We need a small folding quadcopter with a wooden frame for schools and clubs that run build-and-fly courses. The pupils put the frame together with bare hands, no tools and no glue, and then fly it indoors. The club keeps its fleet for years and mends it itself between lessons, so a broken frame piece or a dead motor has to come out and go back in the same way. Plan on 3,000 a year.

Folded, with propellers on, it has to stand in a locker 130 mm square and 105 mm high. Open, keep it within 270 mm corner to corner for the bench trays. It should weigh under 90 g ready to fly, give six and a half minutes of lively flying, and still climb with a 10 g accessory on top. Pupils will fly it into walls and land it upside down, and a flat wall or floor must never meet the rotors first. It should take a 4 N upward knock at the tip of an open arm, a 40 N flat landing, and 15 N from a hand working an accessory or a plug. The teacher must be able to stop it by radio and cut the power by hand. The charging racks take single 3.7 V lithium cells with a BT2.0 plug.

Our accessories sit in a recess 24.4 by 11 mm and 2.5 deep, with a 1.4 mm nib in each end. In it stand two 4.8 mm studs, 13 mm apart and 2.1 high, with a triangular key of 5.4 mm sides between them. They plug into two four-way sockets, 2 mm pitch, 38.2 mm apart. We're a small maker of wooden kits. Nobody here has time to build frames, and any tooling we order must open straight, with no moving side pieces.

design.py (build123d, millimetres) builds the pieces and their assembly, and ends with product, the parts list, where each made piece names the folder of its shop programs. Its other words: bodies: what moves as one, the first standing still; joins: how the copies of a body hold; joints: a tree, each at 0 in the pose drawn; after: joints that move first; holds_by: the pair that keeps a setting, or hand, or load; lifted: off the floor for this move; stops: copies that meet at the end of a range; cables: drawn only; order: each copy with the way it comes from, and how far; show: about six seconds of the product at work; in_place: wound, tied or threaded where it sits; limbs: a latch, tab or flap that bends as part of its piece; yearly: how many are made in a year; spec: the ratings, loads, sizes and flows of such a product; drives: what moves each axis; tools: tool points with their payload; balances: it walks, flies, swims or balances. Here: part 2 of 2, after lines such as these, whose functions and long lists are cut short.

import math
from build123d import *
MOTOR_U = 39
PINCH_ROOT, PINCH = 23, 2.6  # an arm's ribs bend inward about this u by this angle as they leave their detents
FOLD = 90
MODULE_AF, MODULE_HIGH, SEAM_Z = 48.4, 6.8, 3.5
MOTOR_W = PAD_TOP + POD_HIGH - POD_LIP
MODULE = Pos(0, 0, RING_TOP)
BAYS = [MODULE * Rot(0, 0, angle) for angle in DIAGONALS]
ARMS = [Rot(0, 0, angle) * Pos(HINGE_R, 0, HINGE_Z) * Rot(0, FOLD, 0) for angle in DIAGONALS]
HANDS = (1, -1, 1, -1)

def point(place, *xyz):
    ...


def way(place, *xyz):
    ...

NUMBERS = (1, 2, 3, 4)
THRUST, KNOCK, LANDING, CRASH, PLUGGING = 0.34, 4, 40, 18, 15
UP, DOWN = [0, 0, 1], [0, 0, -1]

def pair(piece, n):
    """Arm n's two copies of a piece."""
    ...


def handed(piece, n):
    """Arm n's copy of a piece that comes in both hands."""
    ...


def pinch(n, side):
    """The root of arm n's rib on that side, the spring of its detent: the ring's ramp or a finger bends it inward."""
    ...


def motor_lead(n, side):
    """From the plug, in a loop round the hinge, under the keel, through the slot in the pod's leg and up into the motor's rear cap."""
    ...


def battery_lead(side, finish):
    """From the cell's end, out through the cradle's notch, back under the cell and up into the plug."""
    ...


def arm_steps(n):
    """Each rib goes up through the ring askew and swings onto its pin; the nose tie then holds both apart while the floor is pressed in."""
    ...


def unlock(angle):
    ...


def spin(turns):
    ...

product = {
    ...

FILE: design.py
    "joins": [
        *[[tie, name, "press"] for n in NUMBERS for tie in pair("Cross tie", n) + pair("Motor tie", n) for name in pair("Rib", n)],
        *[[f"Motor pad-{n}", tie, "press"] for n in NUMBERS for tie in pair("Motor tie", n)],
        *[[f"Motor pod-{n}", f"Motor pad-{n}", "snap"] for n in NUMBERS],
        *[[handed("Motor can", n), f"Motor pod-{n}", "press"] for n in NUMBERS],
        *[[handed("Motor shaft", n), handed("Propeller", n), "press"] for n in NUMBERS],
        *[[f"Motor socket-{n}", "Flight board-1", "solder"] for n in NUMBERS],
        *[[f"Motor plug-{n}", f"Motor socket-{n}", "press"] for n in NUMBERS],
        *[[name, "Flight board-1", "solder"] for name in (*pair("Accessory socket", 1), "Power switch-1", "Battery socket-1")],
        ["Battery plug-1", "Battery socket-1", "press"],  # held by its sprung contacts, undone by hand
        ["Module base-1", "Ring-1", "press"],
        ["Battery cradle-1", "Module base-1", "snap"],  # the ring lies between them
        ["Sensor foam-1", "Module lid-1", "glue"],  # self-adhesive
        ["Battery pad-1", "Ring-1", "glue"],  # self-adhesive
    ],
    "joints": [
        # A pinch frees an arm's detents; unpinched, 1 to 3 N at the nose folds it, so a knock on the cage spares the ring.
        # Thrust and landings press it on its stops; that way the ring's lobes bear about 4 N at the nose.
        *[{"name": f"fold {n}", "type": "hinge", "on": "frame", "moves": f"arm {n}", "at": point(arm, 0, 0, 0), "axis": way(arm, 0, -1, 0),
           "range": [0, FOLD], "after": {f"pinch {2 * n - 1}": PINCH, f"pinch {2 * n}": PINCH}, "holds_by": [f"pinch {2 * n - 1}", "Ring-1"], "lifted": True}
          for n, arm in zip(NUMBERS, ARMS)],
        *[{"name": f"rotor {n}", "type": "hinge", "on": f"arm {n}", "moves": f"propeller {n}", "at": point(arm, MOTOR_U, 0, MOTOR_W), "axis": way(arm, 0, 0, hand)}
          for n, arm, hand in zip(NUMBERS, ARMS, HANDS)],
    ],
    "limbs": [pinch(n, side) for n in NUMBERS for side in (-1, 1)],
    "stops": [{"joint": f"fold {n}", "at": angle, "between": [f"pinch {2 * n - 1}", "Ring-1"]} for n in NUMBERS for angle in (0, FOLD)],
    # Direct drive: rated at 1.6 A; peak and speed are full throttle, 2.3 A at 2.8 V and 21,700 rpm. Hovering takes 1 mN m, and 1.1 with the payload.
    "drives": [{"joint": f"rotor {n}", "by": [handed("Motor can", n), handed("Motor shaft", n)], "rated": 0.0011, "peak": 0.0017, "speed": 130000, "brake": False} for n in NUMBERS],
    "tools": [{"on": "Module lid-1", "at": point(MODULE, 0, 0, MODULE_HIGH), "payload_kg": 0.01}],  # a stacked camera or programming module; its mass is an estimate
    "balances": True,
    # VBAT: the cell, 3.7 V (4.2 full), through two 22 AWG leads, the 9 A plug J1 and the 8 A time-lag fuse F1 to the board's inner planes.
    # Its return runs through transistor Q5, at most 5 mohm at 2.5 V; slide switch S1 ties Q5's gate to the cell's plus (on) or minus (off).
    # It gives about 4 A to hover and 7.5 A at full throttle: U1 reads the cell and limits the duty, so that the motors see 2.8 V at most.
    # +2V8: regulator U5 on VBAT, 300 mA, for the controller U1, inertial sensor U2, radio U3, barometer U4 and light D5, all on the board.
    # Motors 1 to 4: 2.3 A each at full throttle, switched by Q1 to Q4 (5 A, 20 A in pulses) with 2 A freewheel diodes, through sockets J2 to J5 (2.5 A)
    # and two 26 AWG leads each. All four are wired alike: a motor turns the way that it is made to.
    # A blocked one draws 6.3 A until U1 cuts it, within 0.1 s, or else its 2.5 A time-lag fuse (F2 to F5) does.
    # Accessory sockets J6 and J7: VBAT behind the 0.5 A resettable fuse F6, ground and serial; +2V8, ground and I2C.
    # Stop: U1 turns the gates off on the radio's command, on loss of signal, on tilt and on a stalled motor; S1 cuts the power by hand, and pulling the plug isolates all.
    "cables": [*[motor_lead(n, side) for n in NUMBERS for side in (-1, 1)], battery_lead(1, "red plastic"), battery_lead(-1, "black plastic")],
    "order": [
        {"put": ["Ring-1"]},
        {"group": "board", "steps": [
            {"put": ["Flight board-1"]},
            {"put": [*pair("Accessory socket", 1), *[f"Motor socket-{n}" for n in NUMBERS], "Power switch-1"], "from": UP, "travel": 5},
            {"put": ["Battery socket-1"], "from": DOWN, "travel": 5}]},
        {"group": "lid", "steps": [{"put": ["Module lid-1"]}, {"put": ["Sensor foam-1"], "from": DOWN, "travel": 8}]},
        {"group": "module", "steps": [
            {"put": ["Module base-1"]},
            {"put": ["@board"], "from": UP, "travel": 12},
            {"put": ["@lid"], "from": UP, "travel": 10},
            {"put": [f"Case screw-{n}" for n in NUMBERS], "from": DOWN, "travel": 15}]},
        {"put": ["@module"], "from": UP, "travel": 20},
        {"put": ["Battery cradle-1"], "from": DOWN, "travel": 15},
        {"put": ["Battery pad-1"], "from": DOWN, "travel": 25},
        {"put": ["Battery-1"], "from": DOWN, "travel": 25},  # with the arms open it comes out the same way
        {"put": pair("Battery strap", 1), "in_place": "wound"},  # stretched under the cell from horn to horn
        *[step for n in NUMBERS for step in arm_steps(n)],
        *[{"put": [f"Motor plug-{n}"], "from": way(bay, 1, 0, 0), "travel": 8} for n, bay in zip(NUMBERS, BAYS)],
        {"put": ["Battery plug-1"], "from": DOWN, "travel": 10},
    ],
    "show": [
        {"move": unlock(PINCH), "seconds": 0.3},
        {"move": {f"fold {n}": FOLD for n in NUMBERS}, "seconds": 1.3},
        {"move": unlock(0), "seconds": 0.2},
        {"move": spin(2), "seconds": 0.8},
        {"move": spin(14), "seconds": 2.2, "steady": True},
        {"move": unlock(PINCH), "seconds": 0.3},
        {"move": {f"fold {n}": 0 for n in NUMBERS}, "seconds": 1.3},
        {"move": unlock(0), "seconds": 0.2},
    ],
    "spec": {"grams": 79, "volts": 3.7, "watts": 21.4, "run_hours": 0.1085, "loads": [  # power and time in lively flight
        *[{"on": handed("Motor can", n), "newtons": 3 * THRUST, "way": way(arm, 0, 0, 1)} for n, arm in zip(NUMBERS, ARMS)],
        {"on": "Cross tie-1", "newtons": KNOCK, "way": way(ARMS[0], 0, 0, 1)},
        {"on": "Motor pod-1", "newtons": LANDING / 8, "way": way(ARMS[0], 0, 0, 1)},  # before the cradle's legs touch
        {"on": "Battery cradle-1", "newtons": LANDING, "way": UP},
        {"on": "Battery-1", "newtons": CRASH, "way": [1, 0, 0]},
        {"on": "Battery plug-1", "newtons": PLUGGING, "way": UP},
        *[{"on": "Module lid-1", "newtons": PLUGGING, "way": push} for push in (DOWN, UP)]]},  # an accessory is pressed on and pulled off
}
